**Wall-mounted electric operator for rolling doors, with emergency hand chain**

**Who and why**
- Door installers fit it beside the barrel of warehouse and workshop doors. Staff open the door by push button, and by hand from the floor when power fails.
- 3,000 a year. Middle price: cost matters, but so does a long service life.

**The door**
- Counterbalanced, up to 7 m high, 150 mm barrel, up to 70 N m out of balance at its shaft. A holding brake is a later option.
- A few openings an hour, never continuous.

**Performance**
- Door shaft turns at 28 to 38 rpm at full load.
- Stops by itself at both ends. The stops are set on site and stay right after hand use.
- If the curtain jams, the drive gives way unharmed, at a force set on site.

**Hand operation**
- Changeover from the floor with at most 50 N. Motor power must be off before the hand drive takes hold.
- Hand chain pull at most 150 N at full imbalance, and at most 8 m of chain per metre of door. It survives a 250 N pull.

**Electrical**
- 115 V, 60 Hz, single phase. Buttons work on 24 V.
- The motor is never fed both ways at once, and the door never restarts by itself after overheating.
- Closing only while the button is held, unless a sensing edge is fitted.

**Fits**
- Four 3/8 inch wall bolts, 177.8 mm apart across and 374.7 mm in height.
- Door shaft 19.05 mm with a 4.76 mm key, 79 mm from the wall and 147 mm above the upper bolts.
- At most 450 mm wide, 520 mm high and 260 mm deep without hanging chains; 30 kg without the hand chain.
- Indoors, dry, out of reach; electrics to IP 20.

**Who makes it**
- A general metalworking firm that cuts, forms, machines, welds and paints, with suppliers for castings, forgings, extrusions, powder metal, plastics, rubber, springs, plating, and drive and electrical parts.

The designer's answer:

## Thirty-four to one, with a person on the chain

At 29.7 rpm, 70 N m needs 70 × 3.11 = 218 W at the door. A 249 W motor leaves 12 % for losses, too little for a belt and two chains, so I take the next common size: 373 W at 1,000 rpm, reversible, for intermittent duty. The reduction is then about 34 to 1.

The hand chain must turn the same door, so the reduction and the hoist are chosen together. A hand wheel with ten pockets for 21 mm links takes in 420 mm of chain a turn, at a radius of 66.3 mm.

| Option | Result at the brief's limits | Verdict |
|---|---|---|
| Worm gearbox, hand wheel on the worm | 33.7 × 0.42 / 0.47 = 30 m of chain per metre of door | too slow by hand |
| Two chain stages | the door sprocket has room for 2.7 to 1; the other stage needs 125 teeth on 10, 505 mm across | too large |
| **Belt, inner chain, door chain** | 3.915 × 3.2 × 2.69 = 33.7 | chosen |
| Hand wheel on the output shaft | 392 N pull, 2.4 m per metre | too heavy |
| Hand wheel on the motor shaft | 31 N pull, 30 m per metre | too slow |
| **Hand wheel on the middle shaft** | 123 N before losses, 7.7 m per metre | chosen |

Two parallel shafts run in oiled bronze bushes between two steel sides 141 mm apart over their faces. The motor hangs below them, between the sides. Belt, slip clutch and door chain are on the left, the hand wheel is on the right, and a flat electrical box closes the front.

Three adjustments tension the drives. The motor slides in its stud slots for the belt, the frame slides in 58 mm wall slots for the door chain, and the box slides 12 mm for the limit chain. The inner chain runs on fixed centres.

## Giving way when the curtain jams

The clutch sits in the large belt pulley, which is free on the middle shaft. A spring presses it through a friction disc against a plate pinned to the shaft. With 1,075 N, friction of 0.35 and a mean radius of 48 mm it slips at 18 N m; the motor's rated torque there is 14. The same disc on the output shaft would need 3.2 times the spring force. A shear pin would have to be replaced up a ladder.

The spring is compressed 12 mm, so 1 mm of disc wear costs 8 % of the torque. A castle nut sets it, and a cotter in one of four cross holes locks it. The fitter backs it off until it just moves the door.

The 18 N m sets the load on everything downstream. The door chain pulls 18 × 3.2 / 0.0265 = 2,170 N. At the inner edge of the output shaft's retaining groove, which is 23.88 mm across, its lever is 56 mm: 2,170 × 56 / 1,337 = 91 MPa nominal. A shallow circlip groove is used there for that reason. The cross hole for the large sprocket's pin is bent a little harder, with about 107 MPa by estimate. Neither figure counts torsion, the notches or reversed bending, so the shaft's fatigue strength has to be worked out before release.

## Power off before the hand takes hold

The hand wheel idles on the middle shaft. A pull on the release chain turns a square shaft by 9.8°, and its yoke pushes the wheel 8.9 mm outward. Two pins in the wheel's hub then come into the path of a cross pin in the shaft.

The pins start 3.4 mm short of the cross pin. A blade on the square shaft leaves the interlock switch's plunger meanwhile, and has moved 3.4 × 65 / 52 = 4.2 mm when they meet. The switch opens after 1.5 mm and cuts the 24 V circuit.

The return spring gives 85 N when engaged, so the release pull is 85 × 52 / 183 = 24 N before friction. If the pins butt on the cross pin, a drawbar spring in the release chain yields until the wheel is turned. A wall keeper holds the chain down.

## Remembering where the floor is

A light chain from the output shaft turns a threaded shaft in the box at 14/9 of its speed. As the output shaft always turns with the door, hand use can't upset the setting. Two nuts, kept from turning by a sprung plate, travel to the switches.

A 7 m door takes 40 output turns, which is 40 × 14/9 × 1.25 = 78 mm of nut travel. About 84 mm is there as the nuts stand. Pressing the plate aside frees a nut to be spun to a new setting.

## Wiring that can't surprise anyone

The close relay is fed through the open relay's resting contact, so only one direction can be live. The 24 V transformer returns through the motor's overload protector. When that opens, the relays drop and stay out as the motor cools. CLOSE must be held; with a sensing edge fitted, moving one lead lets the relay hold itself.

## Three thousand a year

This volume carries moulds for parts with awkward shapes, but not press tools for large sheet parts.

| Pieces | Material | Process, and what it asks |
|---|---|---|
| Frame sides | 3 mm DC01 | laser cut, bent, powder coated; bearing seats reamed after bending |
| Spacers, box | 3 and 1.5 mm DC01 | turret punched, formed, bent, coated; forms clear of bends |
| Cover | 1.5 mm DC01 | laser cut, bent, coated |
| Release bracket, holder, actuator, chain guide, keepers, retaining plate, nut plates | DC01 | laser cut, zinc plated; bent, except the nut plates |
| Release shaft, lever, yoke | S355 | sawn square bar, laser-cut plate; the lever is welded on |
| Large and door sprockets, clutch plate, their hubs | S355 | plate centred on a turned hub's spigot and welded; clutch face milled afterwards |
| Pinion, small sprockets, wheel hub | sintered steel | pressed; shapes straight along the axis |
| Output and clutch shafts | C45 | drawn bar, turned, drilled, ground; the output shaft's keyways milled |
| Limit shaft, motor pulley | 11SMnPb30 | turned |
| Clutch pulley, wheel halves | A380 | die cast; even walls, draft, slides for the belt groove |
| Limit nuts | acetal | moulded, tapped |
| Clutch disc | phenolic friction lining (bakelite) | hot pressed |
| Bushing | S235 tube | sawn |
| Three kinds of spring | spring steel | coiled |

Motor, cogged 4L280 belt, roller and hand chains, bronze bushes, pins, rings, switches, relays and transformer are bought.

## Order of assembly

1. Build the release set on the right side. Pin the large sprocket and pinion to their shafts, put both in, and close the inner chain.
2. Fit the spacers, then the left side with its motor, then the shaft rings.
3. Stack clutch plate, disc, pulley, spring and nut; fit the motor pulley and belt.
4. Stack holder, bushing, guide and hand wheel; drive the cross pin.
5. Fit out the box on the bench and bolt it on. Fit the outer sprockets, tension the limit chain, set the interlock and close the cover.
6. On site, fit the door sprocket and the remaining chains, then set limits and clutch.

## Against the brief

Three changes named below are still missing from the model that follows: the brake, the run timer and a softer drawbar spring. All hold up its release.

| Target | Verdict |
|---|---|
| Door shaft 28 to 38 rpm | met: 1,000 / 33.7 = 29.7 |
| 70 N m imbalance | met when running: 120 N m before losses; starting under that load is to be tested |
| 7 m door, stops kept after hand use | met: 84 mm of nut travel for 78 |
| Stops by itself at both ends | **missed** at full imbalance: the limits cut the motor, but nothing brakes the door, and losses worth 144 − 123 = 21 N at the hand chain can't hold 123 |
| Gives way on a jam, adjustable | **missed** in a long jam while opening, as the clutch can overheat; its slip is to be tested: 18 N m at the disc, plus the drag of the spring's washer; the motor's rated torque there is 14 |
| Changeover at most 50 N | **missed** if the pins butt: hooking the chain at full engagement then takes 24 + 18.8 × 1.5 = 52 N before friction, so the drawbar spring must be softer, with a longer stroke; otherwise to be tested: 24 N before friction, about 34 estimated |
| Power off first | met: opens at 1.5 mm, pins meet at 4.2 |
| Hand pull at most 150 N | to be tested: 123 N before losses, about 144 estimated with them |
| At most 8 m of chain per metre | met: 7.7 |
| 250 N on the hand chain | to be tested: about 880 MPa estimated if one spring-steel pin bears alone |
| One direction live, no restart, held closing | met by the circuit |
| Wall bolts, door shaft, supply, buttons | met: slots 177.8 × 374.7 mm apart; sprocket for 19.05 mm with a 4.76 mm key, 79 mm from the wall and, within the slots' travel, 147 above the bolts; 115 V 60 Hz motor; 24 V station |
| 450 × 520 × 260 mm | to be checked with the brake in place: 391 × 470 × 233.5 without it and without the sprocket on the door's own shaft |
| 30 kg | to be tested: about 25 estimated, without the brake |
| IP 20 | met: no opening is wider than 11 mm |
| Intermittent duty | to be tested |
| Long service life | not shown: the lives of belt, chains and bushes are still to be calculated |
| Middle price | not costed |

The hand pull sets the teeth of the door chain. With 14 on 34 it would be about 160 N, 10 too many. With 13 on 35 it is about 160 × 13 / 14 × 34 / 35 = 144 N, for 7.7 m of chain per metre. The 6 N to spare rest on estimated losses, so that pull must be measured. An eleven-pocket wheel would do as much, but it would put the guide's eyes 7 mm further out, and the guide already stands 3 mm from the wall. The price is a door chain that passes 3.5 mm from the wall, so nothing may stand out behind it.

Other weak spots:
- The 45 mm motor pulley is small for its belt, which suits intermittent duty only. The belt's capacity on it must be checked before release, and the motor pulley enlarged if it falls short, to 56 mm at most, which keeps the door within 38 rpm; the large pulley has no room to grow before the wall.
- There is no run timer, so a door that jams while opening slips the clutch until STOP is pressed or the protector opens. Set below 14 N m, the clutch may never trip the protector and can overheat, so a timer must drop the relays soon after a full travel, which at the slowest allowed 28 rpm takes 7 / 0.47 / 28 = 0.53 min, or 32 s. Whether the clutch bears slipping that long is to be tested. The box has no free floor for a 51 mm timer block, so its parts have to be laid out again, and the circuit must keep the timer from starting afresh while a button is held.
- The hand drive bypasses the clutch, and the hub has only 2.2 mm of metal beside its pins. Its strength at a 250 N pull is to be worked out; if that is too low, the hub must grow.
- The yoke isn't hardened; it works only at changeover.
- Belt and chains have no guard and rely on the mounting height. This stays open: the buyer must be asked for the least height, and within reach a guard is needed.
- The gearing doesn't lock itself, so without the later brake an unbalanced door can drift when the motor stops. That brake still needs a place, and must be ready at release for every door that drifts; how the hand chain then moves the door without setting it free is to be worked out.

design.py (build123d, millimetres) builds the pieces and their assembly, and ends with product, the parts list, where each made piece names the folder of its shop programs. Its other words: bodies: what moves as one, the first standing still; joins: how the copies of a body hold; joints: a tree, each at 0 in the pose drawn; holds_by: the pair that keeps a setting, or hand, or load; stops: copies that meet at the end of a range; loops: pins that close a linkage; couples: gears, screws, belts and cables; followers: pushed along until they touch; springs: their two ends; cables: drawn only; order: each copy with the way it comes from, and how far; show: about six seconds of the product at work; stands: false if it is held, hung or bolted down; mounted: what a wall, door or bench holds; along: threaded on before the wire is fixed; part_of: the larger machine; yearly: how many are made in a year; spec: the ratings, loads, sizes and flows of such a product. Part 1 of 3:

FILE: design.py
"""Jackshaft operator for a rolling door: belt and chain reduction, slip clutch, chain hoist and travel limits."""
from math import acos, atan2, cos, degrees, dist, pi, radians, sin, tan

from build123d import *


# x runs along the shafts, the wall is y = 0, and heights count from the frame's foot. An axis is (y, z).
INCH = 25.4
HEAVY, MEDIUM, LIGHT = 3, 2, 1.5  # sheet; bends have an inside radius of one thickness
CLEAR = {3: 3.4, 4: 4.5, 5: 5.5, 16: 17}  # holes for screws and glands
RUN, BEARING_PRESS = 0.05, 0.05  # a bearing's play on its shaft, and its interference in its seat
END_PLAY = 0.5

# Frame
FRAME_H, FRAME_D, SIDE_X = 470, 156, 70.5
WALL_FLANGE_X, FRONT_FLANGE_X = 103, 89
WALL_SLOT, WALL_SLOT_X, WALL_SLOT_PITCH = (58, 11), 3.5 * INCH, 14.75 * INCH  # for 3/8 inch wall bolts
SPACER_W, SPACER_LEG, SPACER_Y, SPACER_DROP = 32, 24, -20, 10
SPACER_TOPS = (FRAME_H, 170)
DIMPLE_X, DIMPLE_FLAT, DIMPLE_H, DIMPLE_HOLE = 48, 13, 3, 7  # the dimples stand clear of the bends
NOTCH_W, NOTCH_H, THROAT_W, THROAT_H, NICK_Y = 69, 45, 17, 102, 21
VENT_D, VENT_ROWS, VENT_COLUMNS = 16, (64, 86.5, 109), (26, 51)
STUD_SLOT_L, STUD_SLOT_Z = 32, (29, 121)

# Axes
OUTPUT, CLUTCH, LIMIT, MOTOR, DOOR = (-74, 396), (-92, 259), (-180.5, 367), (-78, 79), (-79, 567.9)

# Shafts; bearings are (bore, outside, flange, flange's thickness, body's length), rings (groove, outside, thickness, groove's width)
OUTPUT_BORE, CLUTCH_BORE, LIMIT_BORE, MOTOR_BORE = INCH, 19.05, 9.5, 12.7
OUTPUT_END, CLUTCH_ENDS, LIMIT_ENDS = 161, (-215, 176), (-97, 112)
OUTPUT_BEARING, CLUTCH_BEARING, LIMIT_BEARING = (OUTPUT_BORE, 34.93, 41, 3, 19), (CLUTCH_BORE, INCH, 32, 3, 12), (LIMIT_BORE, 16, 26, 3, 4)
OUTPUT_RING = (23.88, 29, 1.07, 1.17)  # ASME B18.27 circlip, 1 inch: its shallow groove bears the door chain's bending
CLUTCH_RING, LIMIT_RING = (15, 29, 1.5, 1.55), (8, 16, 1, 1.05)  # DIN 6799
RING_X = SIDE_X + OUTPUT_BEARING[3] + END_PLAY
KEY_W, KEY_L, KEY_TURN, KEYWAY_X, KEYWAY_L = 6.35, 38, -45, 129, 56  # ANSI B17.1 square keys
DOOR_KEY_W = 4.76
CLUTCH_THREAD_L, CLUTCH_PITCH = 45, INCH / 16  # 3/4-16 UNF

# Roller chains of 1/2 inch pitch: (width between the plates, plate's thickness)
PITCH, ROLLER_D, LINK_H = 12.7, 7.75, 9.4
CHAIN_48, CHAIN_41 = (3.18, 1), (6.35, 1.3)
TOOTH_48, LARGE_T, TOOTH_41 = 2.8, 2.5, 5  # ANSI B29.1 allows 2.8 and 5.7; the large sprocket is cut from sheet
TAPER_H, TAPER = 4, 0.25  # each side of a tooth falls away toward the tip, by this share of its width, and leads the chain on
PINION_Z, LARGE_Z, DRIVER_Z, LIMIT_Z, DRIVE_Z, DOOR_Z = 10, 32, 14, 9, 13, 35  # 13 on 35 keep the hand chain's pull below 150 N
REDUCTION_X, LIMIT_CHAIN_X, DOOR_CHAIN_X = 3, 109, -130
PINION_HUB, LARGE_HUB, DRIVER_HUB, LIMIT_HUB, DRIVE_HUB, DOOR_HUB, CLUTCH_HUB = (28, 16), (50, 20), (43, 13), (22, 16.1), (42, 17), (54, 23), (32, 18)
PINION_PIN, LARGE_PIN, LIMIT_PIN, CLUTCH_PIN, CROSS_PIN, DOG_PIN = (6, 28), (8, 50), (3, 22), (6, 32), (6, 40), (3 / 16 * INCH, 1.5 * INCH)
LARGE_PIN_X, PINION_PIN_X = REDUCTION_X + (LARGE_T + LARGE_HUB[1]) / 2, REDUCTION_X + (TOOTH_48 + PINION_HUB[1]) / 2
SET_D, SET_L, SET_ANGLES = 5, 6, (90, 0)  # set screws bear on the shaft and on the key
SPIGOT_STEP = 3  # a welded plate sits on a spigot this much smaller in radius than its hub

# Belt drive and slip clutch. The door is counterbalanced, and the optional brake is left out
PULLEY_D, MOTOR_PULLEY_D = 6.5 * INCH, 45  # the belt can be drawn out between the large pulley and the wall
BELT_W, BELT_H, GROOVE_H, GROOVE_ANGLE, MOTOR_GROOVE_ANGLE = 12.7, 8, 10.5, 38, 30  # RMA IP-23, 4L section: the belt's flanks close up on a small pulley
PLATE_X, PLATE_T, PLATE_D, PAD_D, DISC_D, DISC_BORE, DISC_T = -95.5, 4.5, 127, 124, 122, 19.5, 3
PULLEY_X, PULLEY_HUB, RIM_W, GROOVE_Z = PLATE_X - PLATE_T - DISC_T, (30, 20), 18, 11
PULLEY_BUSH = (CLUTCH_BORE, 22.23, 19.05)  # the pulley turns on it while the clutch slips
RELIEF_R, RELIEF_H = 35, 0.8  # the pulley's face is hollow in the middle, so that it bears far out on the disc
BELT_X = PULLEY_X - GROOVE_Z
MOTOR_PULLEY_HUB = (28, 14)
CLUTCH_SPRING = dict(wire=5.5, outer=33, active_coils=5, free_length=64, fitted_length=52)  # 1075 N: it slips at 18 N m, the motor gives 14, and 1 mm of wear takes 8 %
CLUTCH_WASHER, NUT_H, NUT_SLOT, COTTER_D = (21, 37, 3), 20.6, 6.4, 4
CLUTCH_SPRING_X = PULLEY_X - PULLEY_HUB[1] - CLUTCH_WASHER[2]
NUT_X = CLUTCH_SPRING_X - CLUTCH_SPRING["fitted_length"] - CLUTCH_WASHER[2]
COTTER_X, CLUTCH_PIN_X = NUT_X - 18.6, PLATE_X + CLUTCH_HUB[1] / 2
COTTER_HOLES = [(COTTER_X + 5 * k, 90 * (k % 2)) for k in range(-2, 2)]
MOTOR_D, MOTOR_L, MOTOR_SHAFT_L, MOTOR_FLAT, STUD_OFFSET = 140, 118, 58, 1, 46  # NEMA 48 frame

# Hoist
WHEEL_X, WHEEL_D, WHEEL_HALF_W, WHEEL_WALL, POCKETS = 131, 155, 14, 2.5, 10
POCKET_R, DISH_R, DISH_Z, STAR_R, STAR_Z, RIB_Z, RIB_R, RIB_W = 63, 53, 7, 61, 9.5, 4.5, 70, 10
WHEEL_HUB, WHEEL_SEAT, WHEEL_PRESS, SPRING_POCKET = (43, 14), (24.5, 2 * DISH_Z), 0.06, 10
DOG_R = (WHEEL_HUB[0] + WHEEL_SEAT[0]) / 4  # midway between the spring's pocket and the hub's rim
SEAT_LEAD, WHEEL_BORE = 0.5, 19.1  # the bore closes by 0.04 when the halves are pressed on
HAND_WIRE, HAND_PITCH, HAND_W, HAND_RUN = 6, 21, 21, 20  # the pitch follows from the ten pockets
HOIST_SPRING = dict(wire=1.8, outer=23.5, active_coils=3, free_length=37, fitted_length=21.5)  # it returns wheel and lever under the chains of the tallest door
HOIST_WASHER = (19.3, 26, 2)
HOIST_SPRING_X = WHEEL_X + DISH_Z + WHEEL_HUB[1] - SPRING_POCKET
CROSS_PIN_X = HOIST_SPRING_X + HOIST_SPRING["fitted_length"] + HOIST_WASHER[2] + CROSS_PIN[0] / 2
DOG_X = WHEEL_X - DISH_Z  # the dog pins lie flush with the wheel's back, and their tips stand 3.4 short of the cross pin
LINER = (CLUTCH_BORE, 22.23, 28.6, 1.6, 14.3)
GUIDE_X, GUIDE_W, GUIDE_SHELF, GUIDE_DROP, GUIDE_EYE = WHEEL_X - DISH_Z - LINER[4], 178, 41, 88, 27
STRAND_Y = HAND_PITCH / 2 / tan(pi / 2 / POCKETS)
FOOT = HAND_RUN * HAND_PITCH + STRAND_Y + HAND_W / 2 - CLUTCH[1]

# Release: a square shaft along y at (x, z)
RELEASE, SQUARE, SQUARE_R, RELEASE_ENDS, SWING = (95, 309), 9.5, 0.3, (-191, -9), 9.8
BRACKET_Y, BRACKET_W, BRACKET_LEG, BRACKET_H, BRACKET_EYE, BRACKET_SCREW = -88, 82, 38, 25, 13.5, 12
YOKE_REACH, YOKE_GAP, YOKE_SCREW, ACCESS_D = 52, 28, 25, 8.5
HOLDER_X, HOLDER_R, HOLDER_DROP, TAIL_W, TAIL_L = RELEASE[0] - SQUARE / 2, 22, 40, 25, 38
BUSHING, BUSHING_X = (INCH, 3), HOLDER_X + HEAVY + CLUTCH_BEARING[3]
BUSHING_L = GUIDE_X - LINER[3] - BUSHING_X
LEVER_Y, LEVER_L, LEVER_W, LEVER_CRANK, LEVER_EYE = -15, 183, 16, 28, 6
# A drawbar spring, low in the release chain, keeps the lever on its stop whichever link the keeper holds; a hard pull closes its coils
PULL_WIRE, PULL_BAR, PULL_D, PULL_COILS, PULL_L, PULL_STROKE = 1.6, 2, 16, 70, 96, 40
PULL_X, PULL_EYE, PULL_TOP = RELEASE[0] - LEVER_L, RELEASE[1] - LEVER_CRANK - LEVER_EYE / 2, -15
KEEPER, KEEPER_EYE, KEEPER_SLOT, HAND_SLOT, PADLOCK_D = (64, 58, 44), 12, (24, 3.5), (30, 7), 9
KEEPER_Z, STATION, STATION_SIZE = 70 - FOOT, (-160, 75 - FOOT), (57, 122, 45)  # keepers and station hang on the wall, much further down
ACTUATOR_W, ACTUATOR_L, ACTUATOR_STEP, BLADE_X = 19, 79, 13, 91
ACTUATOR_SEAT = 1  # the tab lies in a flat on the shaft, whose shoulder keeps it from turning on its screw
SLIDE = YOKE_REACH * sin(radians(SWING)) + SQUARE / 2 * (1 - cos(radians(SWING)))

# Electrical box
BOX_X, BOX_Z, BOX_FRONT, COVER_GAP, LIP = 88.5, (20, 420), -230, 0.5, 13
FLOOR_Y, COVER_FRONT = -FRAME_D - LIGHT, BOX_FRONT - 2 * LIGHT - 0.5
BOX_BOLTS = [(side * 78, z) for side in (1, -1) for z in (35, 400)]
BOX_RISE, BOX_DROP = 3, 9  # the box slides in slots: up to put the limit chain on slack, down to draw it tight and take up its wear
COVER_SCREWS = [(-225.5, 81), (-225.5, 365)]
KNOCKOUTS, KNOCKOUT_D = [(-183, 79), (-198, 47.5)], (28.2, 22.2)  # for 3/4 and 1/2 inch conduit
KNOCKOUT_H, KNOCKOUT_TIES, KNOCKOUT_ARC = 1.2, 4, 60  # the slug is sheared almost through, and goes first; the ring's ties are then snipped
GLANDS, GLAND_D, GLAND_L = {"supply": (-190, 62), "station": (-190, 110)}, 16, 25

# Travel limits
LIMIT_THREAD, LIMIT_PITCH, LIMIT_THREAD_X = 12, 1.25, 76  # a nut that overruns idles off the thread, short of the bearing, and stays on the plate's lip
LIMIT_SHIM, SHIMS, LIMIT_WAVE = (9.6, 15.9, 0.25), 3, (10, 15.5, 0.9, 0.3)  # shims, as many as it takes, load a wave washer, which draws the sprocket against its bearing: no end play
NUT_D, NUT_W, NUT_HUB, NOTCHES, NOTCH, NUT_START, NUT_TRAVEL = 26, 3.5, (16, 8), 12, (2.5, 2), 17, 45
SWITCH, SWITCH_X, SWITCH_OFFSET, SWITCH_HOLE = (28, 16, 10), 48, 25, (11.1, 5.15)
AUX_LEAD, AUX_SLIDE, NUT_PLATE_W = (5, 0.3), 6, 9
STANDOFF_L = FLOOR_Y - LIMIT[0] - SWITCH[2] / 2
RETAINER_T, RETAINER_W, RETAINER_FOOT, RETAINER_KNEE, RETAINER_RISE = 1, 164, (60, 18), 20, 8
RETAINER_SCREWS = [(x, LIMIT[1] + RETAINER_KNEE + 10) for x in (-20, 20)]
PLATE_SPRING = dict(wire=0.6, outer=5.5, active_coils=5, free_length=12, fitted_length=8)

# Electrical parts on the box's floor: places (x, z), and the offsets of their screws
EAR_T, COLLAR_H = 2, 1.3
RELAYS, RELAY_EARS = [(-52, 265), (-2, 265)], [(0, -32), (0, 32)]
TRANSFORMER, TRANSFORMER_EARS = (48, 165), [(0, -28), (0, 28)]
RESISTOR, RESISTOR_EARS = (34, 280), [(-10.7, -19.85), (10.7, 19.85)]
FUSE, FUSE_EARS = (35, 108), [(-26, 0), (26, 0)]
CAPACITOR, CAPACITOR_EARS, CAPACITOR_D, CAPACITOR_L = (-30, 165), [(-30, 0), (30, 0)], 45, 95
TERMINALS, TERMINAL_EARS, TERMINAL_PITCH = (0, 48), [(-62, 0), (62, 0)], 11
INTERLOCK, INTERLOCK_EARS, PLUNGER_Y = (62, 244), [(0, -16), (0, 16)], -179  # the plunger stays on the blade wherever the box is set
INTERLOCK_SLIDE = 6  # slotted ears: it is set to open after 1.5 of the blade's travel, and the dogs touch only after 4
EARTHS = {"supply": (-62, 85), "motor": (-44, 85)}  # each earth has its own M4 screw, in a tapped collar that is left bare
LEAD_HOLE, LEAD_HOLE_D = (15, MOTOR[1]), 16
PART_SCREWS = [(x + dx, z + dz) for (x, z), ears in [*((relay, RELAY_EARS) for relay in RELAYS), (TRANSFORMER, TRANSFORMER_EARS), (RESISTOR, RESISTOR_EARS),
               (FUSE, FUSE_EARS), (CAPACITOR, CAPACITOR_EARS), (TERMINALS, TERMINAL_EARS), (INTERLOCK, INTERLOCK_EARS)] for dx, dz in ears]
LEVERS = ["open limit", "close limit", "open aux", "close aux"]
SWITCHES = [(-1, 1, SWITCH_X), (1, 1, SWITCH_X), (-1, -1, SWITCH_X - AUX_LEAD[0]), (1, -1, SWITCH_X - AUX_LEAD[1])]
SWITCH_SCREWS = [(end * (x + k * SWITCH_HOLE[0]), LIMIT[1] + row * (SWITCH_OFFSET + k * SWITCH_HOLE[1])) for end, row, x in SWITCHES for k in (-1, 1)]
AUX_SCREWS, COLLARS = SWITCH_SCREWS[4:], {3: PART_SCREWS + SWITCH_SCREWS[:4], 4: list(EARTHS.values())}

UP = (Align.CENTER, Align.CENTER, Align.MIN)
X, Y, Z = Vector(1, 0, 0), Vector(0, 1, 0), Vector(0, 0, 1)


def polar(radius, angle, centre=(0, 0)):
    return centre[0] + radius * cos(radians(angle)), centre[1] + radius * sin(radians(angle))


def pitch_radius(teeth):
    return PITCH / 2 / sin(pi / teeth)


def tip_radius(teeth):
    return PITCH * (0.6 + 1 / tan(pi / teeth)) / 2


def roller_path(a, teeth_a, turn_a, b, teeth_b, links):
    """The rollers of a chain round two sprockets, and the angle at which the second one then stands."""
    ra, rb = pitch_radius(teeth_a), pitch_radius(teeth_b)
    line, lean = degrees(atan2(b[1] - a[1], b[0] - a[0])), degrees(acos((ra - rb) / dist(a, b)))
    wrap_a, wrap_b = teeth_a * (1 - lean / 180), teeth_b * lean / 180
    run = (links - wrap_a - wrap_b) / 2
    first = (turn_a - line - lean) * teeth_a / 360 % 1

    def roller(s):
        if s < wrap_a:
            return Vector(polar(ra, line + lean + s * 360 / teeth_a, a))
        if s < wrap_a + run:
            return Vector(polar(ra, line - lean, a)) * (1 - (s - wrap_a) / run) + Vector(polar(rb, line - lean, b)) * ((s - wrap_a) / run)
        if s < links - run:
            return Vector(polar(rb, line - lean + (s - wrap_a - run) * 360 / teeth_b, b))
        return Vector(polar(rb, line + lean, b)) * ((links - s) / run) + Vector(polar(ra, line + lean, a)) * (1 - (links - s) / run)

    return [roller(first + k) for k in range(links)], line - lean + (first - wrap_a - run) % 1 * 360 / teeth_b


REDUCTION_ROLLERS, LARGE_TURN = roller_path(CLUTCH, PINION_Z, 0, OUTPUT, LARGE_Z, 44)
LIMIT_ROLLERS, LIMIT_TURN = roller_path(OUTPUT, DRIVER_Z, KEY_TURN, LIMIT, LIMIT_Z, 29)
DOOR_ROLLERS, DOOR_TURN = roller_path(OUTPUT, DRIVE_Z, KEY_TURN, DOOR, DOOR_Z, 52)
DOOR_TURN -= 360 / DOOR_Z * round((DOOR_TURN - KEY_TURN) * DOOR_Z / 360)  # its key faces the wall too


def bent(thickness, *corners, radius=None):
    """The section of a bent sheet, from the corners of its middle line."""
    points = [Vector(corner) for corner in corners]
    with BuildLine() as middle:
        start = points[0]
        for before, corner, after in zip(points, points[1:], points[2:]):
            into, onward = (corner - before).normalized(), (after - corner).normalized()
            setback = ((radius or thickness) + thickness / 2) * tan(radians(into.get_angle(onward)) / 2)
            Line(start, corner - into * setback)
            start = TangentArc(corner - into * setback, corner + onward * setback, tangent=into) @ 1
        Line(start, points[-1])
    with BuildSketch() as section:
        for side in (Side.LEFT, Side.RIGHT):
            add(Face(middle.wire().offset_2d(thickness / 2, side=side)))
    return section.sketch


def toothed(teeth):
    """ISO 606 sprocket outline, with a roller seat on +x."""
    radius, seat, step = pitch_radius(teeth), ROLLER_D / 2 + 0.05, 360 / teeth
    tip = tip_radius(teeth)
    seating, land = 60 - 45 / teeth, degrees(0.9 / tip)
    with BuildSketch() as outline:
        with BuildLine():
            for angle in [k * step for k in range(teeth)]:
                centre, following = polar(radius, angle), polar(radius, angle + step)
                root = ThreePointArc(*(polar(-seat, angle + a, centre) for a in (seating, 0, -seating)))
                Polyline(root @ 1, polar(tip, angle + step / 2 - land), polar(tip, angle + step / 2 + land), polar(-seat, angle + step + seating, following))
        make_face()
    return outline.sketch


def taper(teeth, width):
    """Two corners (r, fall) of the slope on a tooth's side: where it starts, and 1 beyond the tip."""
    return (tip_radius(teeth) - TAPER_H, 0), (tip_radius(teeth) + 1, TAPER * width * (TAPER_H + 1) / TAPER_H)


def toothed_disc(teeth, width):
    (start, _), (end, fall) = taper(teeth, width)
    with BuildPart() as disc:
        with BuildSketch():
            add(toothed(teeth))
        extrude(amount=width / 2, both=True)
        with BuildSketch(Plane.XZ):
            Polygon((start, width / 2), (end, width / 2 - fall), (end, width / 2), align=None)
            mirror(about=Plane.XZ)
        revolve(axis=Axis.Z, mode=Mode.SUBTRACT)
    return disc.part


def keyway_top(bore, key):
    """From the axis to the top of a square key, which is sunk half its height at the keyway's edges."""
    return round(((bore / 2) ** 2 - (key / 2) ** 2) ** 0.5 + key / 2, 1)


def radial(radius, z, angle=0):
    """A plane on a round piece's skin, looking outward."""
    return Plane((*polar(radius, angle), z), x_dir=Z, z_dir=polar(1, angle))


# ---------------------------------------------------------------- frame and box
def lever_slot(far):
    """Top and bottom of the slot in the far or near side; the far one stops the lever both ways."""
    reach = RELEASE[0] + (SIDE_X if far else HEAVY - SIDE_X)
    bottom = RELEASE[1] - reach * tan(radians(SWING)) - (LEVER_CRANK + LEVER_W / 2) / cos(radians(SWING))
    return (RELEASE[1] - LEVER_CRANK + LEVER_W / 2, bottom) if far else (RELEASE[1] + 25, bottom - 3)

def make_right_side(far=False):
    web = SIDE_X - HEAVY / 2
    with BuildPart() as side:
        with BuildSketch():
            add(bent(HEAVY, (WALL_FLANGE_X, -HEAVY / 2), (web, -HEAVY / 2), (web, HEAVY / 2 - FRAME_D), (FRONT_FLANGE_X, HEAVY / 2 - FRAME_D)))
        extrude(amount=FRAME_H)
        fillet(side.edges().filter_by(Axis.Y).group_by(Axis.X)[-1], 8)
        chamfer(side.edges().filter_by(Axis.Y).filter_by(lambda e: abs(e.center().X - FRONT_FLANGE_X) < 0.01), 8)
        with BuildSketch(Plane.YZ.offset(SIDE_X)):
            for axis, bearing in ((OUTPUT, OUTPUT_BEARING), (CLUTCH, CLUTCH_BEARING), ((-53, 352), CLUTCH_BEARING)):  # the third seat is a spare
                with Locations(axis):
                    Circle(bearing[1] / 2)
            with Locations((-28, OUTPUT[1]) if far else (-27, 302)):
                Circle(4.75)
            with Locations(*[(SPACER_Y, z) for k in (1, 2) for z in (k * SPACER_DROP, FRAME_H - k * SPACER_DROP)], (SPACER_Y, SPACER_TOPS[1] - SPACER_DROP),
                           *[(BRACKET_Y + k * BRACKET_SCREW, RELEASE[1]) for k in (-1, 1)]):
                Circle(CLEAR[5] / 2)
            with Locations(*[(BRACKET_Y + k * YOKE_SCREW, RELEASE[1]) for k in (-1, 1)]):  # a screwdriver reaches the yoke through these
                Circle(ACCESS_D / 2)
            top, bottom = lever_slot(far)
            with Locations((LEVER_Y, (top + bottom) / 2)):
                RectangleRounded(HEAVY + 1.4, top - bottom, 0.5)
            with Locations((CLUTCH[0], CLUTCH[1] - HOLDER_DROP + HEAVY / 2)):  # window for the holder's tail
                RectangleRounded(TAIL_W + 2, HEAVY + 1.4, 0.5)
            with Locations((MOTOR[0], 0)):  # motor seat: notch, vents and stud slots
                half = [(NOTCH_W / 2 + 11, 0), (NOTCH_W / 2, 11), (NOTCH_W / 2, NOTCH_H), (THROAT_W / 2, NOTCH_H), (THROAT_W / 2, THROAT_H)]
                Polygon(*half, *[(-y, z) for y, z in reversed(half)], align=None)
                with Locations((-NICK_Y, NOTCH_H), (NICK_Y, NOTCH_H)):
                    Circle(CLEAR[5] / 2)
                with Locations(*[(k * y, z) for k in (-1, 1) for y in VENT_COLUMNS for z in VENT_ROWS if (y, z) != (VENT_COLUMNS[-1], VENT_ROWS[-1])]):
                    Circle(VENT_D / 2)
                with Locations(*[(k * STUD_OFFSET, z) for k in (-1, 1) for z in STUD_SLOT_Z]):
                    SlotOverall(STUD_SLOT_L, CLEAR[5], rotation=90)
        extrude(amount=-HEAVY, mode=Mode.SUBTRACT)
        with BuildSketch(Plane.XZ):
            with Locations((WALL_SLOT_X, FRAME_H / 2)):
                with GridLocations(0, WALL_SLOT_PITCH, 1, 2):
                    SlotOverall(*WALL_SLOT, rotation=90)
        extrude(amount=HEAVY, mode=Mode.SUBTRACT)
        with Locations(*[Plane((x, -FRAME_D, z), z_dir=-Y) for x, z in BOX_BOLTS if x > 0]):
            Hole(CLEAR[5] / 2, HEAVY)
    return side.part


def make_left_side():
    return mirror(make_right_side(far=True), Plane.YZ)


def make_spacer():
    leg = SIDE_X - HEAVY * 1.5
    with BuildPart() as spacer:
        with BuildSketch(Plane.XZ):
            add(bent(HEAVY, (-leg, -SPACER_LEG), (-leg, -HEAVY / 2), (leg, -HEAVY / 2), (leg, -SPACER_LEG)))
        extrude(amount=SPACER_W / 2, both=True)
        for z, mode in ((-HEAVY, Mode.ADD), (0, Mode.SUBTRACT)):
            with Locations((-DIMPLE_X, 0, z - DIMPLE_H), (DIMPLE_X, 0, z - DIMPLE_H)):
                Cone(DIMPLE_FLAT / 2, DIMPLE_FLAT / 2 + DIMPLE_H, DIMPLE_H, align=UP, mode=mode)
        with Locations((-DIMPLE_X, 0), (DIMPLE_X, 0)):
            Hole(DIMPLE_HOLE / 2)
        with Locations(*[Plane((k * (SIDE_X - HEAVY), 0, -SPACER_DROP), z_dir=X * k) for k in (-1, 1)]):
            Hole(CLEAR[5] / 2, HEAVY)
    return spacer.part


def make_box():
    wall, back = BOX_X - LIGHT / 2, -FRAME_D - LIGHT / 2
    slit = CenterArc((0, 0), (KNOCKOUT_D[0] - LIGHT) / 2, -KNOCKOUT_ARC / 2, KNOCKOUT_ARC).edge()
    with BuildPart() as box:
        with BuildSketch(Plane.XY.offset(BOX_Z[0])):
            add(bent(LIGHT, (-wall, BOX_FRONT), (-wall, back), (wall, back), (wall, BOX_FRONT)))
        extrude(amount=BOX_Z[1] - BOX_Z[0])
        with BuildSketch(Plane.YZ):  # both walls
            with Locations(LIMIT):
                Circle(LIMIT_BEARING[1] / 2)
            with Locations(*COVER_SCREWS):
                Circle(1.6)
            with Locations((-213.5, LIMIT[1]), (-204, LIMIT[1])):
                SlotOverall(7, 3.5, rotation=90)
            with Locations((-215, 212), (-215, 155)):
                Circle(2)
        extrude(amount=BOX_X, both=True, mode=Mode.SUBTRACT)
        with Locations(Plane((BOX_X, PLUNGER_Y, INTERLOCK[1]), z_dir=X)):
            Hole(4, LIGHT)
        with Locations(*[Plane((-BOX_X, *place), z_dir=-X) for place in GLANDS.values()]):
            Hole(CLEAR[GLAND_D] / 2, LIGHT)
        for x, mode in ((BOX_X - LIGHT, Mode.ADD), (BOX_X, Mode.SUBTRACT)):  # the knockouts' slugs are half sheared inward
            with BuildSketch(Plane.YZ.offset(x)):
                with Locations(*KNOCKOUTS):
                    Circle(KNOCKOUT_D[1] / 2)
            extrude(amount=-KNOCKOUT_H, mode=mode)
        with BuildSketch(Plane.YZ.offset(BOX_X)):  # their rings are slit, as the turret sets no form inside another
            with Locations(*KNOCKOUTS):
                with PolarLocations(0, KNOCKOUT_TIES):
                    SlotArc(slit, LIGHT)
        extrude(amount=-LIGHT, mode=Mode.SUBTRACT)
        with BuildSketch(Plane.XZ.offset(FRAME_D)):  # collars for the threads in the floor
            for d, places in COLLARS.items():
                with Locations(*places):
                    Circle((d + LIGHT) / 2)
        extrude(amount=-COLLAR_H)
        with BuildSketch(Plane.XZ.offset(-FLOOR_Y)):
            for d, places in (*COLLARS.items(), (CLEAR[3], RETAINER_SCREWS), (LEAD_HOLE_D, [LEAD_HOLE])):
                with Locations(*places):
                    Circle(d / 2)
            with Locations(*AUX_SCREWS):
                SlotCenterToCenter(AUX_SLIDE, CLEAR[3])
            with Locations(*[(x, z + (BOX_DROP - BOX_RISE) / 2) for x, z in BOX_BOLTS]):
                SlotCenterToCenter(BOX_DROP + BOX_RISE, CLEAR[5], rotation=90)
        extrude(amount=-LIGHT - COLLAR_H, mode=Mode.SUBTRACT)
    return box.part


def make_cover():
    x, front = BOX_X + COVER_GAP + LIGHT, COVER_FRONT
    low, high, back = BOX_Z[0] - 2 * LIGHT, BOX_Z[1] + 2 * LIGHT, -FRAME_D - 0.5
    mid, root = LIGHT / 2, 2 * LIGHT + 0.5
    with BuildPart() as cover:
        with BuildSketch(Plane.YZ):
            add(bent(LIGHT, (back, low + mid), (front + mid, low + mid), (front + mid, high - mid), (back, high - mid)))
        extrude(amount=x - root, both=True)
        lip = bent(LIGHT, (x - root, mid), (x - mid, mid), (x - mid, LIP))
        with BuildPart(mode=Mode.PRIVATE) as lips:
            with BuildSketch(Plane((0, front, low + root))):
                add(lip)
            extrude(amount=high - low - 2 * root)
            with BuildSketch(Plane((0, back, low), x_dir=X, z_dir=-Y)):
                add(lip)
            extrude(amount=back - front - root)
            with BuildSketch(Plane((0, front + root, high), x_dir=X, z_dir=Y)):
                add(lip)
            extrude(amount=back - front - root)
            with BuildSketch(Plane.YZ):  # mitres
                with Locations(Location((front, low), 45), Location((front, high), -45)):
                    Rectangle(4 * LIP, 0.6)
            extrude(amount=x, mode=Mode.SUBTRACT)
        add(lips.part)
        mirror(lips.part, Plane.YZ)
        with Locations(*[Plane((k * x, y, z), z_dir=X * k) for k in (-1, 1) for y, z in COVER_SCREWS]):
            Hole(CLEAR[4] / 2, LIGHT)
    return cover.part


# ---------------------------------------------------------------- shafts, along z, which becomes x
def ring_groove(z, shaft_d, ring):
    """The groove for a ring that lies from z away from the shaft's middle."""
    width = ring[3]
    with BuildPart() as groove:
        with Locations((0, 0, z + width / 2 * (1 if z > 0 else -1))):
            Cylinder(shaft_d / 2 + 1, width)
            Cylinder(ring[0] / 2, width, mode=Mode.SUBTRACT)
    return groove.part


def make_output_shaft():
    d = OUTPUT_BORE - RUN
    with BuildPart() as shaft:
        Cylinder(d / 2, 2 * OUTPUT_END)
        chamfer(shaft.edges().filter_by(GeomType.CIRCLE), 0.8)
        for end in (-1, 1):
            add(ring_groove(end * RING_X, d, OUTPUT_RING), mode=Mode.SUBTRACT)
            with BuildSketch(radial(keyway_top(OUTPUT_BORE, KEY_W) - KEY_W, end * KEYWAY_X)):
                SlotOverall(KEYWAY_L, KEY_W)
            extrude(amount=KEY_W, mode=Mode.SUBTRACT)
        with Locations(radial(d / 2, LARGE_PIN_X, -KEY_TURN)):
            Hole(LARGE_PIN[0] / 2)
    return shaft.part


CLUTCH_SHAFT_PINS = [(CROSS_PIN_X, CROSS_PIN[0], 0), (PINION_PIN_X, PINION_PIN[0], 0), (CLUTCH_PIN_X, CLUTCH_PIN[0], 0), *[(z, COTTER_D, angle) for z, angle in COTTER_HOLES]]


def make_clutch_shaft():
    d = CLUTCH_BORE - RUN
    with BuildPart() as shaft:
        with Locations((0, 0, CLUTCH_ENDS[0])):
            Cylinder(d / 2, CLUTCH_ENDS[1] - CLUTCH_ENDS[0], align=UP)
        chamfer(shaft.edges().filter_by(GeomType.CIRCLE).sort_by(Axis.Z)[0], 1.2)
        chamfer(shaft.edges().filter_by(GeomType.CIRCLE).sort_by(Axis.Z)[-1], 0.5)
        for end in (-1, 1):
            add(ring_groove(end * RING_X, d, CLUTCH_RING), mode=Mode.SUBTRACT)
        for z, pin, angle in CLUTCH_SHAFT_PINS:
            with Locations(radial(d / 2, z, angle)):
                Hole(pin / 2)
    return shaft.part


SHIM_X = -BOX_X - LIMIT_BEARING[3]
LIMIT_RING_X = SHIM_X - SHIMS * LIMIT_SHIM[2] - LIMIT_WAVE[2]
LIMIT_PIN_X = LIMIT_CHAIN_X - TOOTH_48 / 2 - LIMIT_HUB[1] / 2


def make_limit_shaft():
    d = LIMIT_BORE - RUN
    with BuildPart() as shaft:
        Cylinder(LIMIT_THREAD / 2, 2 * LIMIT_THREAD_X)
        chamfer(shaft.edges().filter_by(GeomType.CIRCLE), 1.5)
        with Locations((0, 0, LIMIT_ENDS[0])):
            Cylinder(d / 2, LIMIT_ENDS[1] - LIMIT_ENDS[0], align=UP)
        ends = shaft.edges().filter_by(GeomType.CIRCLE).sort_by(Axis.Z)
        chamfer([ends[0], ends[-1]], 0.5)
        add(ring_groove(LIMIT_RING_X, d, LIMIT_RING), mode=Mode.SUBTRACT)
        with Locations(radial(d / 2, LIMIT_PIN_X)):
            Hole(LIMIT_PIN[0] / 2)
    return shaft.part


# ---------------------------------------------------------------- sprockets and hubs: z = 0 is the middle of the teeth
def wheel(teeth, width, hub, bore, key=None, pin=None, spigot=False):
    """A hub with its teeth, or with a spigot for a plate; keyed with set screws, or cross pinned."""
    with BuildPart() as part:
        Cylinder(hub[0] / 2 - SPIGOT_STEP, width) if spigot else add(toothed_disc(teeth, width))
        with Locations((0, 0, width / 2)):
            Cylinder(hub[0] / 2, hub[1], align=UP)
        Hole(bore / 2)
        middle = width / 2 + hub[1] / 2
        if key:
            with BuildSketch():
                Rectangle(keyway_top(bore, key) + 0.2, key, align=(Align.MIN, Align.CENTER))
            extrude(amount=width + hub[1], both=True, mode=Mode.SUBTRACT)
            with Locations(*[radial(hub[0] / 2, middle, angle) for angle in SET_ANGLES]):
                Hole(SET_D / 2, hub[0] / 2)
        else:
            with Locations(radial(hub[0] / 2, middle)):
                Hole(pin[0] / 2)
    return part.part


def plate(disc, hub):
    with BuildPart() as part:
        add(disc)
        Hole(hub[0] / 2 - SPIGOT_STEP + 0.1)
    return part.part


def make_pinion():
    return wheel(PINION_Z, TOOTH_48, PINION_HUB, CLUTCH_BORE, pin=PINION_PIN)


def make_limit_driver():
    return wheel(DRIVER_Z, TOOTH_48, DRIVER_HUB, OUTPUT_BORE, key=KEY_W)


def make_limit_sprocket():
    return wheel(LIMIT_Z, TOOTH_48, LIMIT_HUB, LIMIT_BORE, pin=LIMIT_PIN)


def make_drive_sprocket():
    return wheel(DRIVE_Z, TOOTH_41, DRIVE_HUB, OUTPUT_BORE, key=KEY_W)


def make_large_hub():
    return wheel(None, LARGE_T, LARGE_HUB, OUTPUT_BORE, pin=LARGE_PIN, spigot=True)


def make_door_hub():
    return wheel(None, TOOTH_41, DOOR_HUB, CLUTCH_BORE, key=DOOR_KEY_W, spigot=True)


def make_clutch_hub():
    return wheel(None, PLATE_T, CLUTCH_HUB, CLUTCH_BORE, pin=CLUTCH_PIN, spigot=True)


def make_large_sprocket():
    return plate(toothed_disc(LARGE_Z, LARGE_T), LARGE_HUB)


def make_door_sprocket():
    return plate(toothed_disc(DOOR_Z, TOOTH_41), DOOR_HUB)


def make_clutch_plate():
    return plate(Cylinder(PLATE_D / 2, PLATE_T), CLUTCH_HUB)


# ---------------------------------------------------------------- belt drive and clutch
def ring(bore, outside, length):
    with BuildPart() as part:
        Cylinder(outside / 2, length, align=UP)
        Hole(bore / 2)
    return part.part


def coil(spring):
    return ring(spring["outer"] - 2 * spring["wire"], spring["outer"], spring["fitted_length"])


def vee(outside, z, angle=GROOVE_ANGLE, depth=GROOVE_H):
    """The corners (r, z) of a 4L belt groove."""
    floor = BELT_W / 2 - depth * tan(radians(angle / 2))
    return [(outside / 2, z - BELT_W / 2), (outside / 2 - depth, z - floor), (outside / 2 - depth, z + floor), (outside / 2, z + BELT_W / 2)]


def make_clutch_disc():
    return ring(DISC_BORE, DISC_D, DISC_T)


def make_clutch_pulley():
    rim, hub, bore, pad, web = PULLEY_D / 2, PULLEY_HUB[0] / 2, PULLEY_BUSH[1] / 2, PAD_D / 2, 4
    low, high, neck = GROOVE_Z - RIM_W / 2, GROOVE_Z + RIM_W / 2, rim - GROOVE_H - 3
    with BuildPart() as pulley:
        with BuildSketch(Plane.XZ) as section:
            Polygon((bore, RELIEF_H), (RELIEF_R - 2, RELIEF_H), (RELIEF_R, 0), (pad, 0), (neck, low + 3.5), (rim - 2, low), (rim, low), *vee(PULLEY_D, GROOVE_Z),
                    (rim, high), (rim - 2, high), (neck + 0.5, high - 3.5), (neck, low + 3.5 + web), (pad - 1, web), (hub + 0.5, web), (hub, PULLEY_HUB[1]), (bore, PULLEY_HUB[1]), align=None)
            fillet(section.vertices().filter_by(lambda v: hub < v.X < neck + 0.1 and web - 0.1 < v.Y < GROOVE_Z), 2)
            fillet(section.vertices().filter_by(lambda v: abs(v.X - rim + GROOVE_H) < 0.01), 0.8)
        revolve(axis=Axis.Z)
        with BuildPart(mode=Mode.PRIVATE) as rib:
            with BuildSketch(Plane.YZ.offset(hub - 1)):
                Trapezoid(3.5, PULLEY_HUB[1] - web - 1, 87, align=(Align.CENTER, Align.MIN))
            extrude(amount=pad - hub)
            split(bisect_by=Plane((pad - 2, 0, 0), z_dir=(-0.22, 0, -1)))
        with Locations((0, 0, web - 1)):
            with PolarLocations(0, 6):
                add(rib.part)
    return pulley.part


def make_motor_pulley():
    hub, length = MOTOR_PULLEY_HUB
    with BuildPart() as pulley:
        with BuildSketch(Plane.XZ):
            Polygon((MOTOR_BORE / 2, -RIM_W / 2), (MOTOR_PULLEY_D / 2, -RIM_W / 2), *vee(MOTOR_PULLEY_D, 0, MOTOR_GROOVE_ANGLE), (MOTOR_PULLEY_D / 2, RIM_W / 2), (hub / 2, RIM_W / 2),
                    (hub / 2, RIM_W / 2 + length), (MOTOR_BORE / 2, RIM_W / 2 + length), align=None)
        revolve(axis=Axis.Z)
        with Locations(radial(hub / 2, (RIM_W + length) / 2)):
            Hole(SET_D / 2, hub / 2)
    return pulley.part


# ---------------------------------------------------------------- hoist
def make_wheel_half():
    """z = 0 is the wheel's middle. Flat links lie in the pockets between the ribs, upright links between the halves."""
    face, inner, boss, rim = WHEEL_HALF_W, WHEEL_HALF_W - WHEEL_WALL, WHEEL_HUB[0] / 2 + 1, WHEEL_D / 2
    with BuildPart() as half:
        with BuildSketch(Plane.XZ) as section:
            Polygon((WHEEL_SEAT[0] / 2, 0), (boss, 0), (boss + 1, DISH_Z - 3), (DISH_R - 3, DISH_Z - 3), (DISH_R - 2, 0), (DISH_R + 1.5, 0), (DISH_R + 2, RIB_Z),
                    (POCKET_R - 0.5, RIB_Z), (POCKET_R, inner), (rim, inner), (rim, face), (DISH_R + 1.5, face), (DISH_R, DISH_Z), (WHEEL_SEAT[0] / 2, DISH_Z), align=None)
            fillet(section.vertices().filter_by(lambda v: boss < v.X < DISH_R + 3 and 0 < v.Y < STAR_Z), 0.8)
        revolve(axis=Axis.Z)
        with BuildSketch(Plane.XY.offset(inner)):  # ribs
            with PolarLocations((POCKET_R - 1 + RIB_R) / 2, POCKETS):
                SlotCenterToCenter(RIB_R - POCKET_R + 1, RIB_W)
        extrude(amount=RIB_Z - inner, taper=3)
        with BuildSketch(Plane.XY.offset(face)) as star:  # a recess that cores them out
            Circle(STAR_R)
            with PolarLocations((DISH_R + RIB_R) / 2, POCKETS):
                SlotCenterToCenter(RIB_R - DISH_R, RIB_W - 3.5)
            fillet(star.vertices().filter_by(lambda v: Vector(v).length < STAR_R + 1), 3)
        extrude(amount=STAR_Z - face, taper=3, mode=Mode.SUBTRACT)
        fillet(half.faces().filter_by_position(Axis.Z, STAR_Z - 0.01, STAR_Z + 0.01).filter_by(Plane.XY)[0].outer_wire().edges(), 0.8)
        chamfer(half.edges().filter_by(GeomType.CIRCLE).filter_by(lambda e: abs(e.radius - WHEEL_SEAT[0] / 2) < 0.01), SEAT_LEAD)
        with PolarLocations(DOG_R, 2):
            Hole(DOG_PIN[0] / 2)
    return half.part


def make_wheel_hub():
    with BuildPart() as hub:
        Cylinder(WHEEL_HUB[0] / 2, WHEEL_HUB[1], align=UP)
        with Locations((0, 0, -WHEEL_SEAT[1])):
            Cylinder((WHEEL_SEAT[0] + WHEEL_PRESS) / 2, WHEEL_SEAT[1], align=UP)
        with Locations((0, 0, WHEEL_HUB[1])):
            CounterBoreHole(WHEEL_BORE / 2, (WHEEL_SEAT[0] + WHEEL_PRESS) / 2, SPRING_POCKET)
        with PolarLocations(DOG_R, 2):
            Hole(DOG_PIN[0] / 2)
    return hub.part

def make_chain_guide():
    shelf, top = -GUIDE_DROP + MEDIUM / 2, 20
    with BuildPart() as guide:
        with BuildSketch(Plane.XZ):
            add(bent(MEDIUM, (MEDIUM / 2, top), (MEDIUM / 2, shelf), (GUIDE_SHELF, shelf)))
        extrude(amount=GUIDE_W / 2, both=True)
        with BuildSketch(Plane.YZ) as gable:
            Polygon((-GUIDE_W / 2, -GUIDE_DROP), (GUIDE_W / 2, -GUIDE_DROP), (GUIDE_W / 2, 7 - GUIDE_DROP), (12, top), (-12, top), (-GUIDE_W / 2, 7 - GUIDE_DROP), align=None)
            fillet(gable.vertices().group_by(Axis.Y)[-1], 10)
            Circle(LINER[1] / 2, mode=Mode.SUBTRACT)
        extrude(amount=GUIDE_SHELF, mode=Mode.INTERSECT)
        fillet(guide.edges().filter_by(Axis.Z).group_by(Axis.X)[-1], 1.5)
        with Locations(*[(WHEEL_X - GUIDE_X, k * STRAND_Y, MEDIUM - GUIDE_DROP) for k in (-1, 1)]):
            Hole(GUIDE_EYE / 2, MEDIUM)
    return guide.part


def make_release_holder():
    with BuildPart() as holder:
        with BuildSketch(Plane.XZ):
            add(bent(HEAVY, (HEAVY / 2, HOLDER_R), (HEAVY / 2, HEAVY / 2 - HOLDER_DROP), (-TAIL_L, HEAVY / 2 - HOLDER_DROP)))
        extrude(amount=HOLDER_R, both=True)
        with BuildSketch(Plane.YZ) as face:
            with Locations((0, -HOLDER_DROP)):
                Rectangle(TAIL_W, HOLDER_DROP, align=(Align.CENTER, Align.MIN))
            RectangleRounded(2 * HOLDER_R, 2 * HOLDER_R, 8)
            fillet(face.vertices().filter_by(lambda v: abs(v.X) < TAIL_W / 2 + 0.1 and abs(v.Y + HOLDER_R) < 0.1), 1)
            Circle(CLUTCH_BEARING[1] / 2, mode=Mode.SUBTRACT)
        extrude(amount=TAIL_L, both=True, mode=Mode.INTERSECT)
    return holder.part


def make_bushing():
    return ring(BUSHING[0] - 2 * BUSHING[1], BUSHING[0], BUSHING_L)


# ---------------------------------------------------------------- release; origins lie on the square shaft's axis
ACTUATOR_Y = RELEASE_ENDS[0] + ACTUATOR_W / 2
YOKE_SCREWS = [BRACKET_Y - YOKE_SCREW, BRACKET_Y + YOKE_SCREW]


def make_release_bracket():
    back, leg = SIDE_X - RELEASE[0], (BRACKET_W - HEAVY) / 2
    with BuildPart() as bracket:
        with BuildSketch():
            add(bent(HEAVY, (back + BRACKET_LEG, -leg), (back + HEAVY / 2, -leg), (back + HEAVY / 2, leg), (back + BRACKET_LEG, leg)))
        extrude(amount=BRACKET_H / 2, both=True)
        fillet(bracket.edges().filter_by(Axis.Y).group_by(Axis.X)[-1], 1.5)
        with Locations(Plane.XZ):
            Hole(BRACKET_EYE / 2)
        for y, d in ((BRACKET_SCREW, CLEAR[5]), (YOKE_SCREW, ACCESS_D)):  # bolt holes, and holes for the screwdriver
            with Locations(*[Plane((back + HEAVY, k * y, 0), z_dir=X) for k in (-1, 1)]):
                Hole(d / 2, HEAVY)
    return bracket.part


def make_release_shaft():
    with BuildPart() as shaft:
        with BuildSketch(Plane.XZ.offset(-RELEASE_ENDS[1])):
            RectangleRounded(SQUARE, SQUARE, SQUARE_R)
        extrude(amount=RELEASE_ENDS[1] - RELEASE_ENDS[0])
        with Locations((SQUARE / 2, ACTUATOR_Y)):
            Box(2 * ACTUATOR_SEAT, ACTUATOR_W, SQUARE, mode=Mode.SUBTRACT)
        with Locations(*[Plane((0, y, 0), z_dir=X) for y in (ACTUATOR_Y, *YOKE_SCREWS)]):
            Hole(2)
    return shaft.part


def make_yoke():
    fork, top = CLUTCH[0] - BRACKET_Y, 15
    with BuildPart() as yoke:
        with BuildSketch(Plane.YZ.offset(-SQUARE / 2)) as outline:
            wide = BRACKET_W / 2 - HEAVY - END_PLAY
            Polygon((-wide, top), (-wide, -top), (fork - HOLDER_R - 3, -YOKE_REACH), (fork + HOLDER_R + 3, -YOKE_REACH), (wide, -top), (wide, top), align=None)
            with Locations((fork, -YOKE_REACH)):
                SlotCenterToCenter(2 * (YOKE_REACH - RELEASE[1] + CLUTCH[1] + 2), YOKE_GAP, rotation=90, mode=Mode.SUBTRACT)
            fillet(outline.vertices().group_by(Axis.Y)[0] + outline.vertices().group_by(Axis.Y)[-1], 1.5)
            with Locations(*[(k * YOKE_SCREW, z) for k in (-1, 1) for z in (0, 9)]):  # the upper pair is spare
                Circle(CLEAR[4] / 2, mode=Mode.SUBTRACT)
        extrude(amount=-HEAVY)
    return yoke.part


def make_release_lever():
    spine = FilletPolyline((0, 0), (-LEVER_CRANK, -LEVER_CRANK), (-LEVER_L, -LEVER_CRANK), radius=LEVER_W).wire()
    with BuildPart() as lever:
        with BuildSketch(Plane.XZ):
            SlotArc(spine, LEVER_W)
            Circle(SQUARE)
            RectangleRounded(SQUARE + 0.15, SQUARE + 0.15, 0.2, mode=Mode.SUBTRACT)  # a jig holds its angle to the shaft while it is welded
            with Locations((-LEVER_L, -LEVER_CRANK)):
                Circle(LEVER_EYE / 2, mode=Mode.SUBTRACT)
        extrude(amount=HEAVY / 2, both=True)
    return lever.part


def make_chain_keeper():
    """Origin in the keyhole, whose slot holds a link of the release chain. The open slot takes a link of the hand chain, and a padlock in the hole beside it shuts it."""
    (width, depth, height), wall = KEEPER, -LEVER_Y - HEAVY / 2
    front = -LEVER_Y - depth
    with BuildPart() as keeper:
        with BuildSketch(Plane.YZ):
            add(bent(HEAVY, (front, -HEAVY / 2), (wall, -HEAVY / 2), (wall, -height)))
        extrude(amount=width / 2, both=True)
        with BuildSketch():
            Circle(KEEPER_EYE / 2)
            SlotOverall(*KEEPER_SLOT)
            with Locations((width / 6, front)):
                SlotOverall(2 * HAND_SLOT[0], HAND_SLOT[1], rotation=90)
            with Locations((0, front + PADLOCK_D)):
                Circle(PADLOCK_D / 2)
        extrude(amount=-HEAVY, mode=Mode.SUBTRACT)
        fillet(keeper.edges().filter_by(Axis.Z).group_by(Axis.Y)[0], 3)
        with BuildSketch(Plane.XZ.offset(LEVER_Y)):
            with Locations((-width / 3, -26), (width / 3, -26)):
                SlotOverall(22, 6.6, rotation=90)
        extrude(amount=HEAVY, mode=Mode.SUBTRACT)
    return keeper.part


def make_interlock_actuator():
    tab, blade = (SQUARE + MEDIUM) / 2 - ACTUATOR_SEAT, BLADE_X - RELEASE[0] + MEDIUM / 2
    with BuildPart() as actuator:
        with BuildSketch(Plane.XZ):
            add(bent(MEDIUM, (tab, 7), (tab, -ACTUATOR_STEP), (blade, -ACTUATOR_STEP), (blade, -ACTUATOR_L), radius=1))
        extrude(amount=ACTUATOR_W / 2, both=True)
        ends = actuator.edges().filter_by(Axis.X).group_by(Axis.Z)
        fillet(ends[0] + ends[-1], 1)
        with Locations(Plane.YZ):
            Hole(CLEAR[4] / 2)
    return actuator.part


# ---------------------------------------------------------------- travel limits
def make_limit_nut():
    with BuildPart() as nut:
        Cylinder(NUT_D / 2, NUT_W)
        chamfer(nut.edges().filter_by(GeomType.CIRCLE), 0.8)
        with PolarLocations(NUT_D / 2, NOTCHES):
            Box(2 * NOTCH[1], NOTCH[0], NUT_W, mode=Mode.SUBTRACT)
        Cylinder(NUT_HUB[0] / 2, NUT_HUB[1])
        fillet(nut.edges(Select.NEW).filter_by(GeomType.CIRCLE), 0.8)
        Hole(LIMIT_THREAD / 2)
    return nut.part


def make_retaining_plate():
    """Origin on the limit shaft's axis. The foot lies on the box's floor, and the lip stands in the nuts' notches."""
    floor = FLOOR_Y - LIMIT[0] - RETAINER_T / 2
    with BuildPart() as retainer:
        with BuildSketch(Plane.YZ):
            add(bent(RETAINER_T, (floor, RETAINER_KNEE + RETAINER_FOOT[1]), (floor, RETAINER_KNEE), (floor - RETAINER_KNEE * tan(radians(RETAINER_RISE)), 0), (NUT_D / 2 - NOTCH[1] + 0.3, 0)))
        extrude(amount=RETAINER_W / 2, both=True)
        with BuildSketch(Plane((0, floor, RETAINER_KNEE - 6), x_dir=X, z_dir=(0, *polar(-1, -RETAINER_RISE)))):  # room for the switches' standoffs
            with GridLocations(RETAINER_FOOT[0] + RETAINER_W, 0, 2, 1):
                RectangleRounded(RETAINER_W, RETAINER_W, 2, align=(Align.CENTER, Align.MIN))
        extrude(amount=10, both=True, mode=Mode.SUBTRACT)
        with Locations(*[Plane((x, floor, z - LIMIT[1]), z_dir=Y) for x, z in RETAINER_SCREWS]):
            Hole(CLEAR[3] / 2)
    return retainer.part


def make_nut_plate():
    """Behind the box's floor, it takes both screws of an auxiliary switch."""
    pitch = dist(*AUX_SCREWS[:2])
    with BuildPart() as nut:
        with BuildSketch():
            SlotCenterToCenter(pitch, NUT_PLATE_W)
        extrude(amount=HEAVY)
        with GridLocations(pitch, 0, 2, 1):
            Hole(1.5)
    return nut.part


def make_clutch_spring():
    return coil(CLUTCH_SPRING)


def make_hoist_spring():
    return coil(HOIST_SPRING)


def make_plate_spring():
    return coil(PLATE_SPRING)


# ---------------------------------------------------------------- bought parts
def screw(d, length, head, height, hexagon=False):
    with BuildPart() as part:
        with BuildSketch():
            RegularPolygon(head / 2, 6, major_radius=False) if hexagon else Circle(head / 2)
        extrude(amount=height)
        if not hexagon:
            fillet(part.edges().sort_by(Axis.Z)[-1], height / 2)
        with Locations((0, 0, -length)):
            Cylinder(d / 2, length, align=UP)
    return part.part


def make_cover_screw():
    with BuildPart() as part:
        add(screw(4.2, 9.5, 6.35, 3.6, True))
        Cylinder(4.4, 0.8, align=UP)
        with Locations((0, 0, 3.6)):
            Box(8, 1.2, 3, mode=Mode.SUBTRACT)
    return part.part


def hex_nut(d, flats, height):
    with BuildPart() as part:
        with BuildSketch():
            RegularPolygon(flats / 2, 6, major_radius=False)
            Circle(d / 2, mode=Mode.SUBTRACT)
        extrude(amount=height)
    return part.part


def rod(d, length, start=None):
    """From z = start upward, or centred."""
    with BuildPart() as part:
        with Locations((0, 0, -length / 2 if start is None else start)):
            Cylinder(d / 2, length, align=UP)
    return part.part


def flanged_bearing(bore, outside, flange, thickness, length):
    with BuildPart() as part:
        Cylinder(flange / 2, thickness, align=UP)
        with Locations((0, 0, -length)):
            Cylinder((outside + BEARING_PRESS) / 2, length, align=UP)
        Hole(bore / 2)
    return part.part


def e_ring(groove, outside, thickness):
    with BuildPart() as part:
        with BuildSketch():
            Circle(outside / 2)
            Circle(groove / 2, mode=Mode.SUBTRACT)
            Polygon((0, -0.43 * groove), (0.4 * groove, -0.43 * groove), (outside, -0.7 * groove), (outside, 0.7 * groove), (0.4 * groove, 0.43 * groove), (0, 0.43 * groove), align=None, mode=Mode.SUBTRACT)
        extrude(amount=thickness)
    return part.part


def circlip(groove, outside, thickness):
    with BuildPart() as part:
        with BuildSketch():
            with Locations((-0.5, 0)):
                Circle(outside / 2)
            with Locations((groove / 2, 0)):
                RectangleRounded(8.4, 10, 1.5)
                with Locations((2, -3), (2, 3)):
                    Circle(1, mode=Mode.SUBTRACT)
                Rectangle(10, 2, mode=Mode.SUBTRACT)
            Circle(groove / 2, mode=Mode.SUBTRACT)
        extrude(amount=thickness)
    return part.part


def wave_washer(bore, outside, height, thickness):
    with BuildPart() as washer:
        with BuildSketch(Plane.XZ):
            SlotArc(Edge.make_three_point_arc((-outside / 2, thickness / 2 - 0.1), (0, height + 0.1 - thickness / 2), (outside / 2, thickness / 2 - 0.1)), thickness)
        extrude(amount=outside, both=True)
        Cylinder(outside / 2, outside, mode=Mode.INTERSECT)
        Hole(bore / 2)
    return washer.part


def make_key(width):
    with BuildPart() as key:
        with BuildSketch():
            SlotOverall(KEY_L, width)
        extrude(amount=-width)
    return key.part


def make_castle_nut():
    with BuildPart() as nut:
        add(hex_nut(CLUTCH_BORE - RUN, 28.5, NUT_H), rotation=(0, 0, 30))
        with Locations((0, 0, NUT_H)):
            with PolarLocations(0, 3):
                Box(40, COTTER_D + 0.5, 2 * NUT_SLOT, mode=Mode.SUBTRACT)
    return nut.part


def make_cotter():
    """Its legs are spread over the nut after fitting."""
    with BuildPart() as cotter:
        Cylinder(COTTER_D / 2, 31)
        with Locations(Plane((0, 0, 17.5), x_dir=X, z_dir=Y)):
            Torus(3, COTTER_D / 4)
        with Locations((0, 0, -15.5)):
            Box(14, COTTER_D - 1, COTTER_D / 2)
    return cotter.part
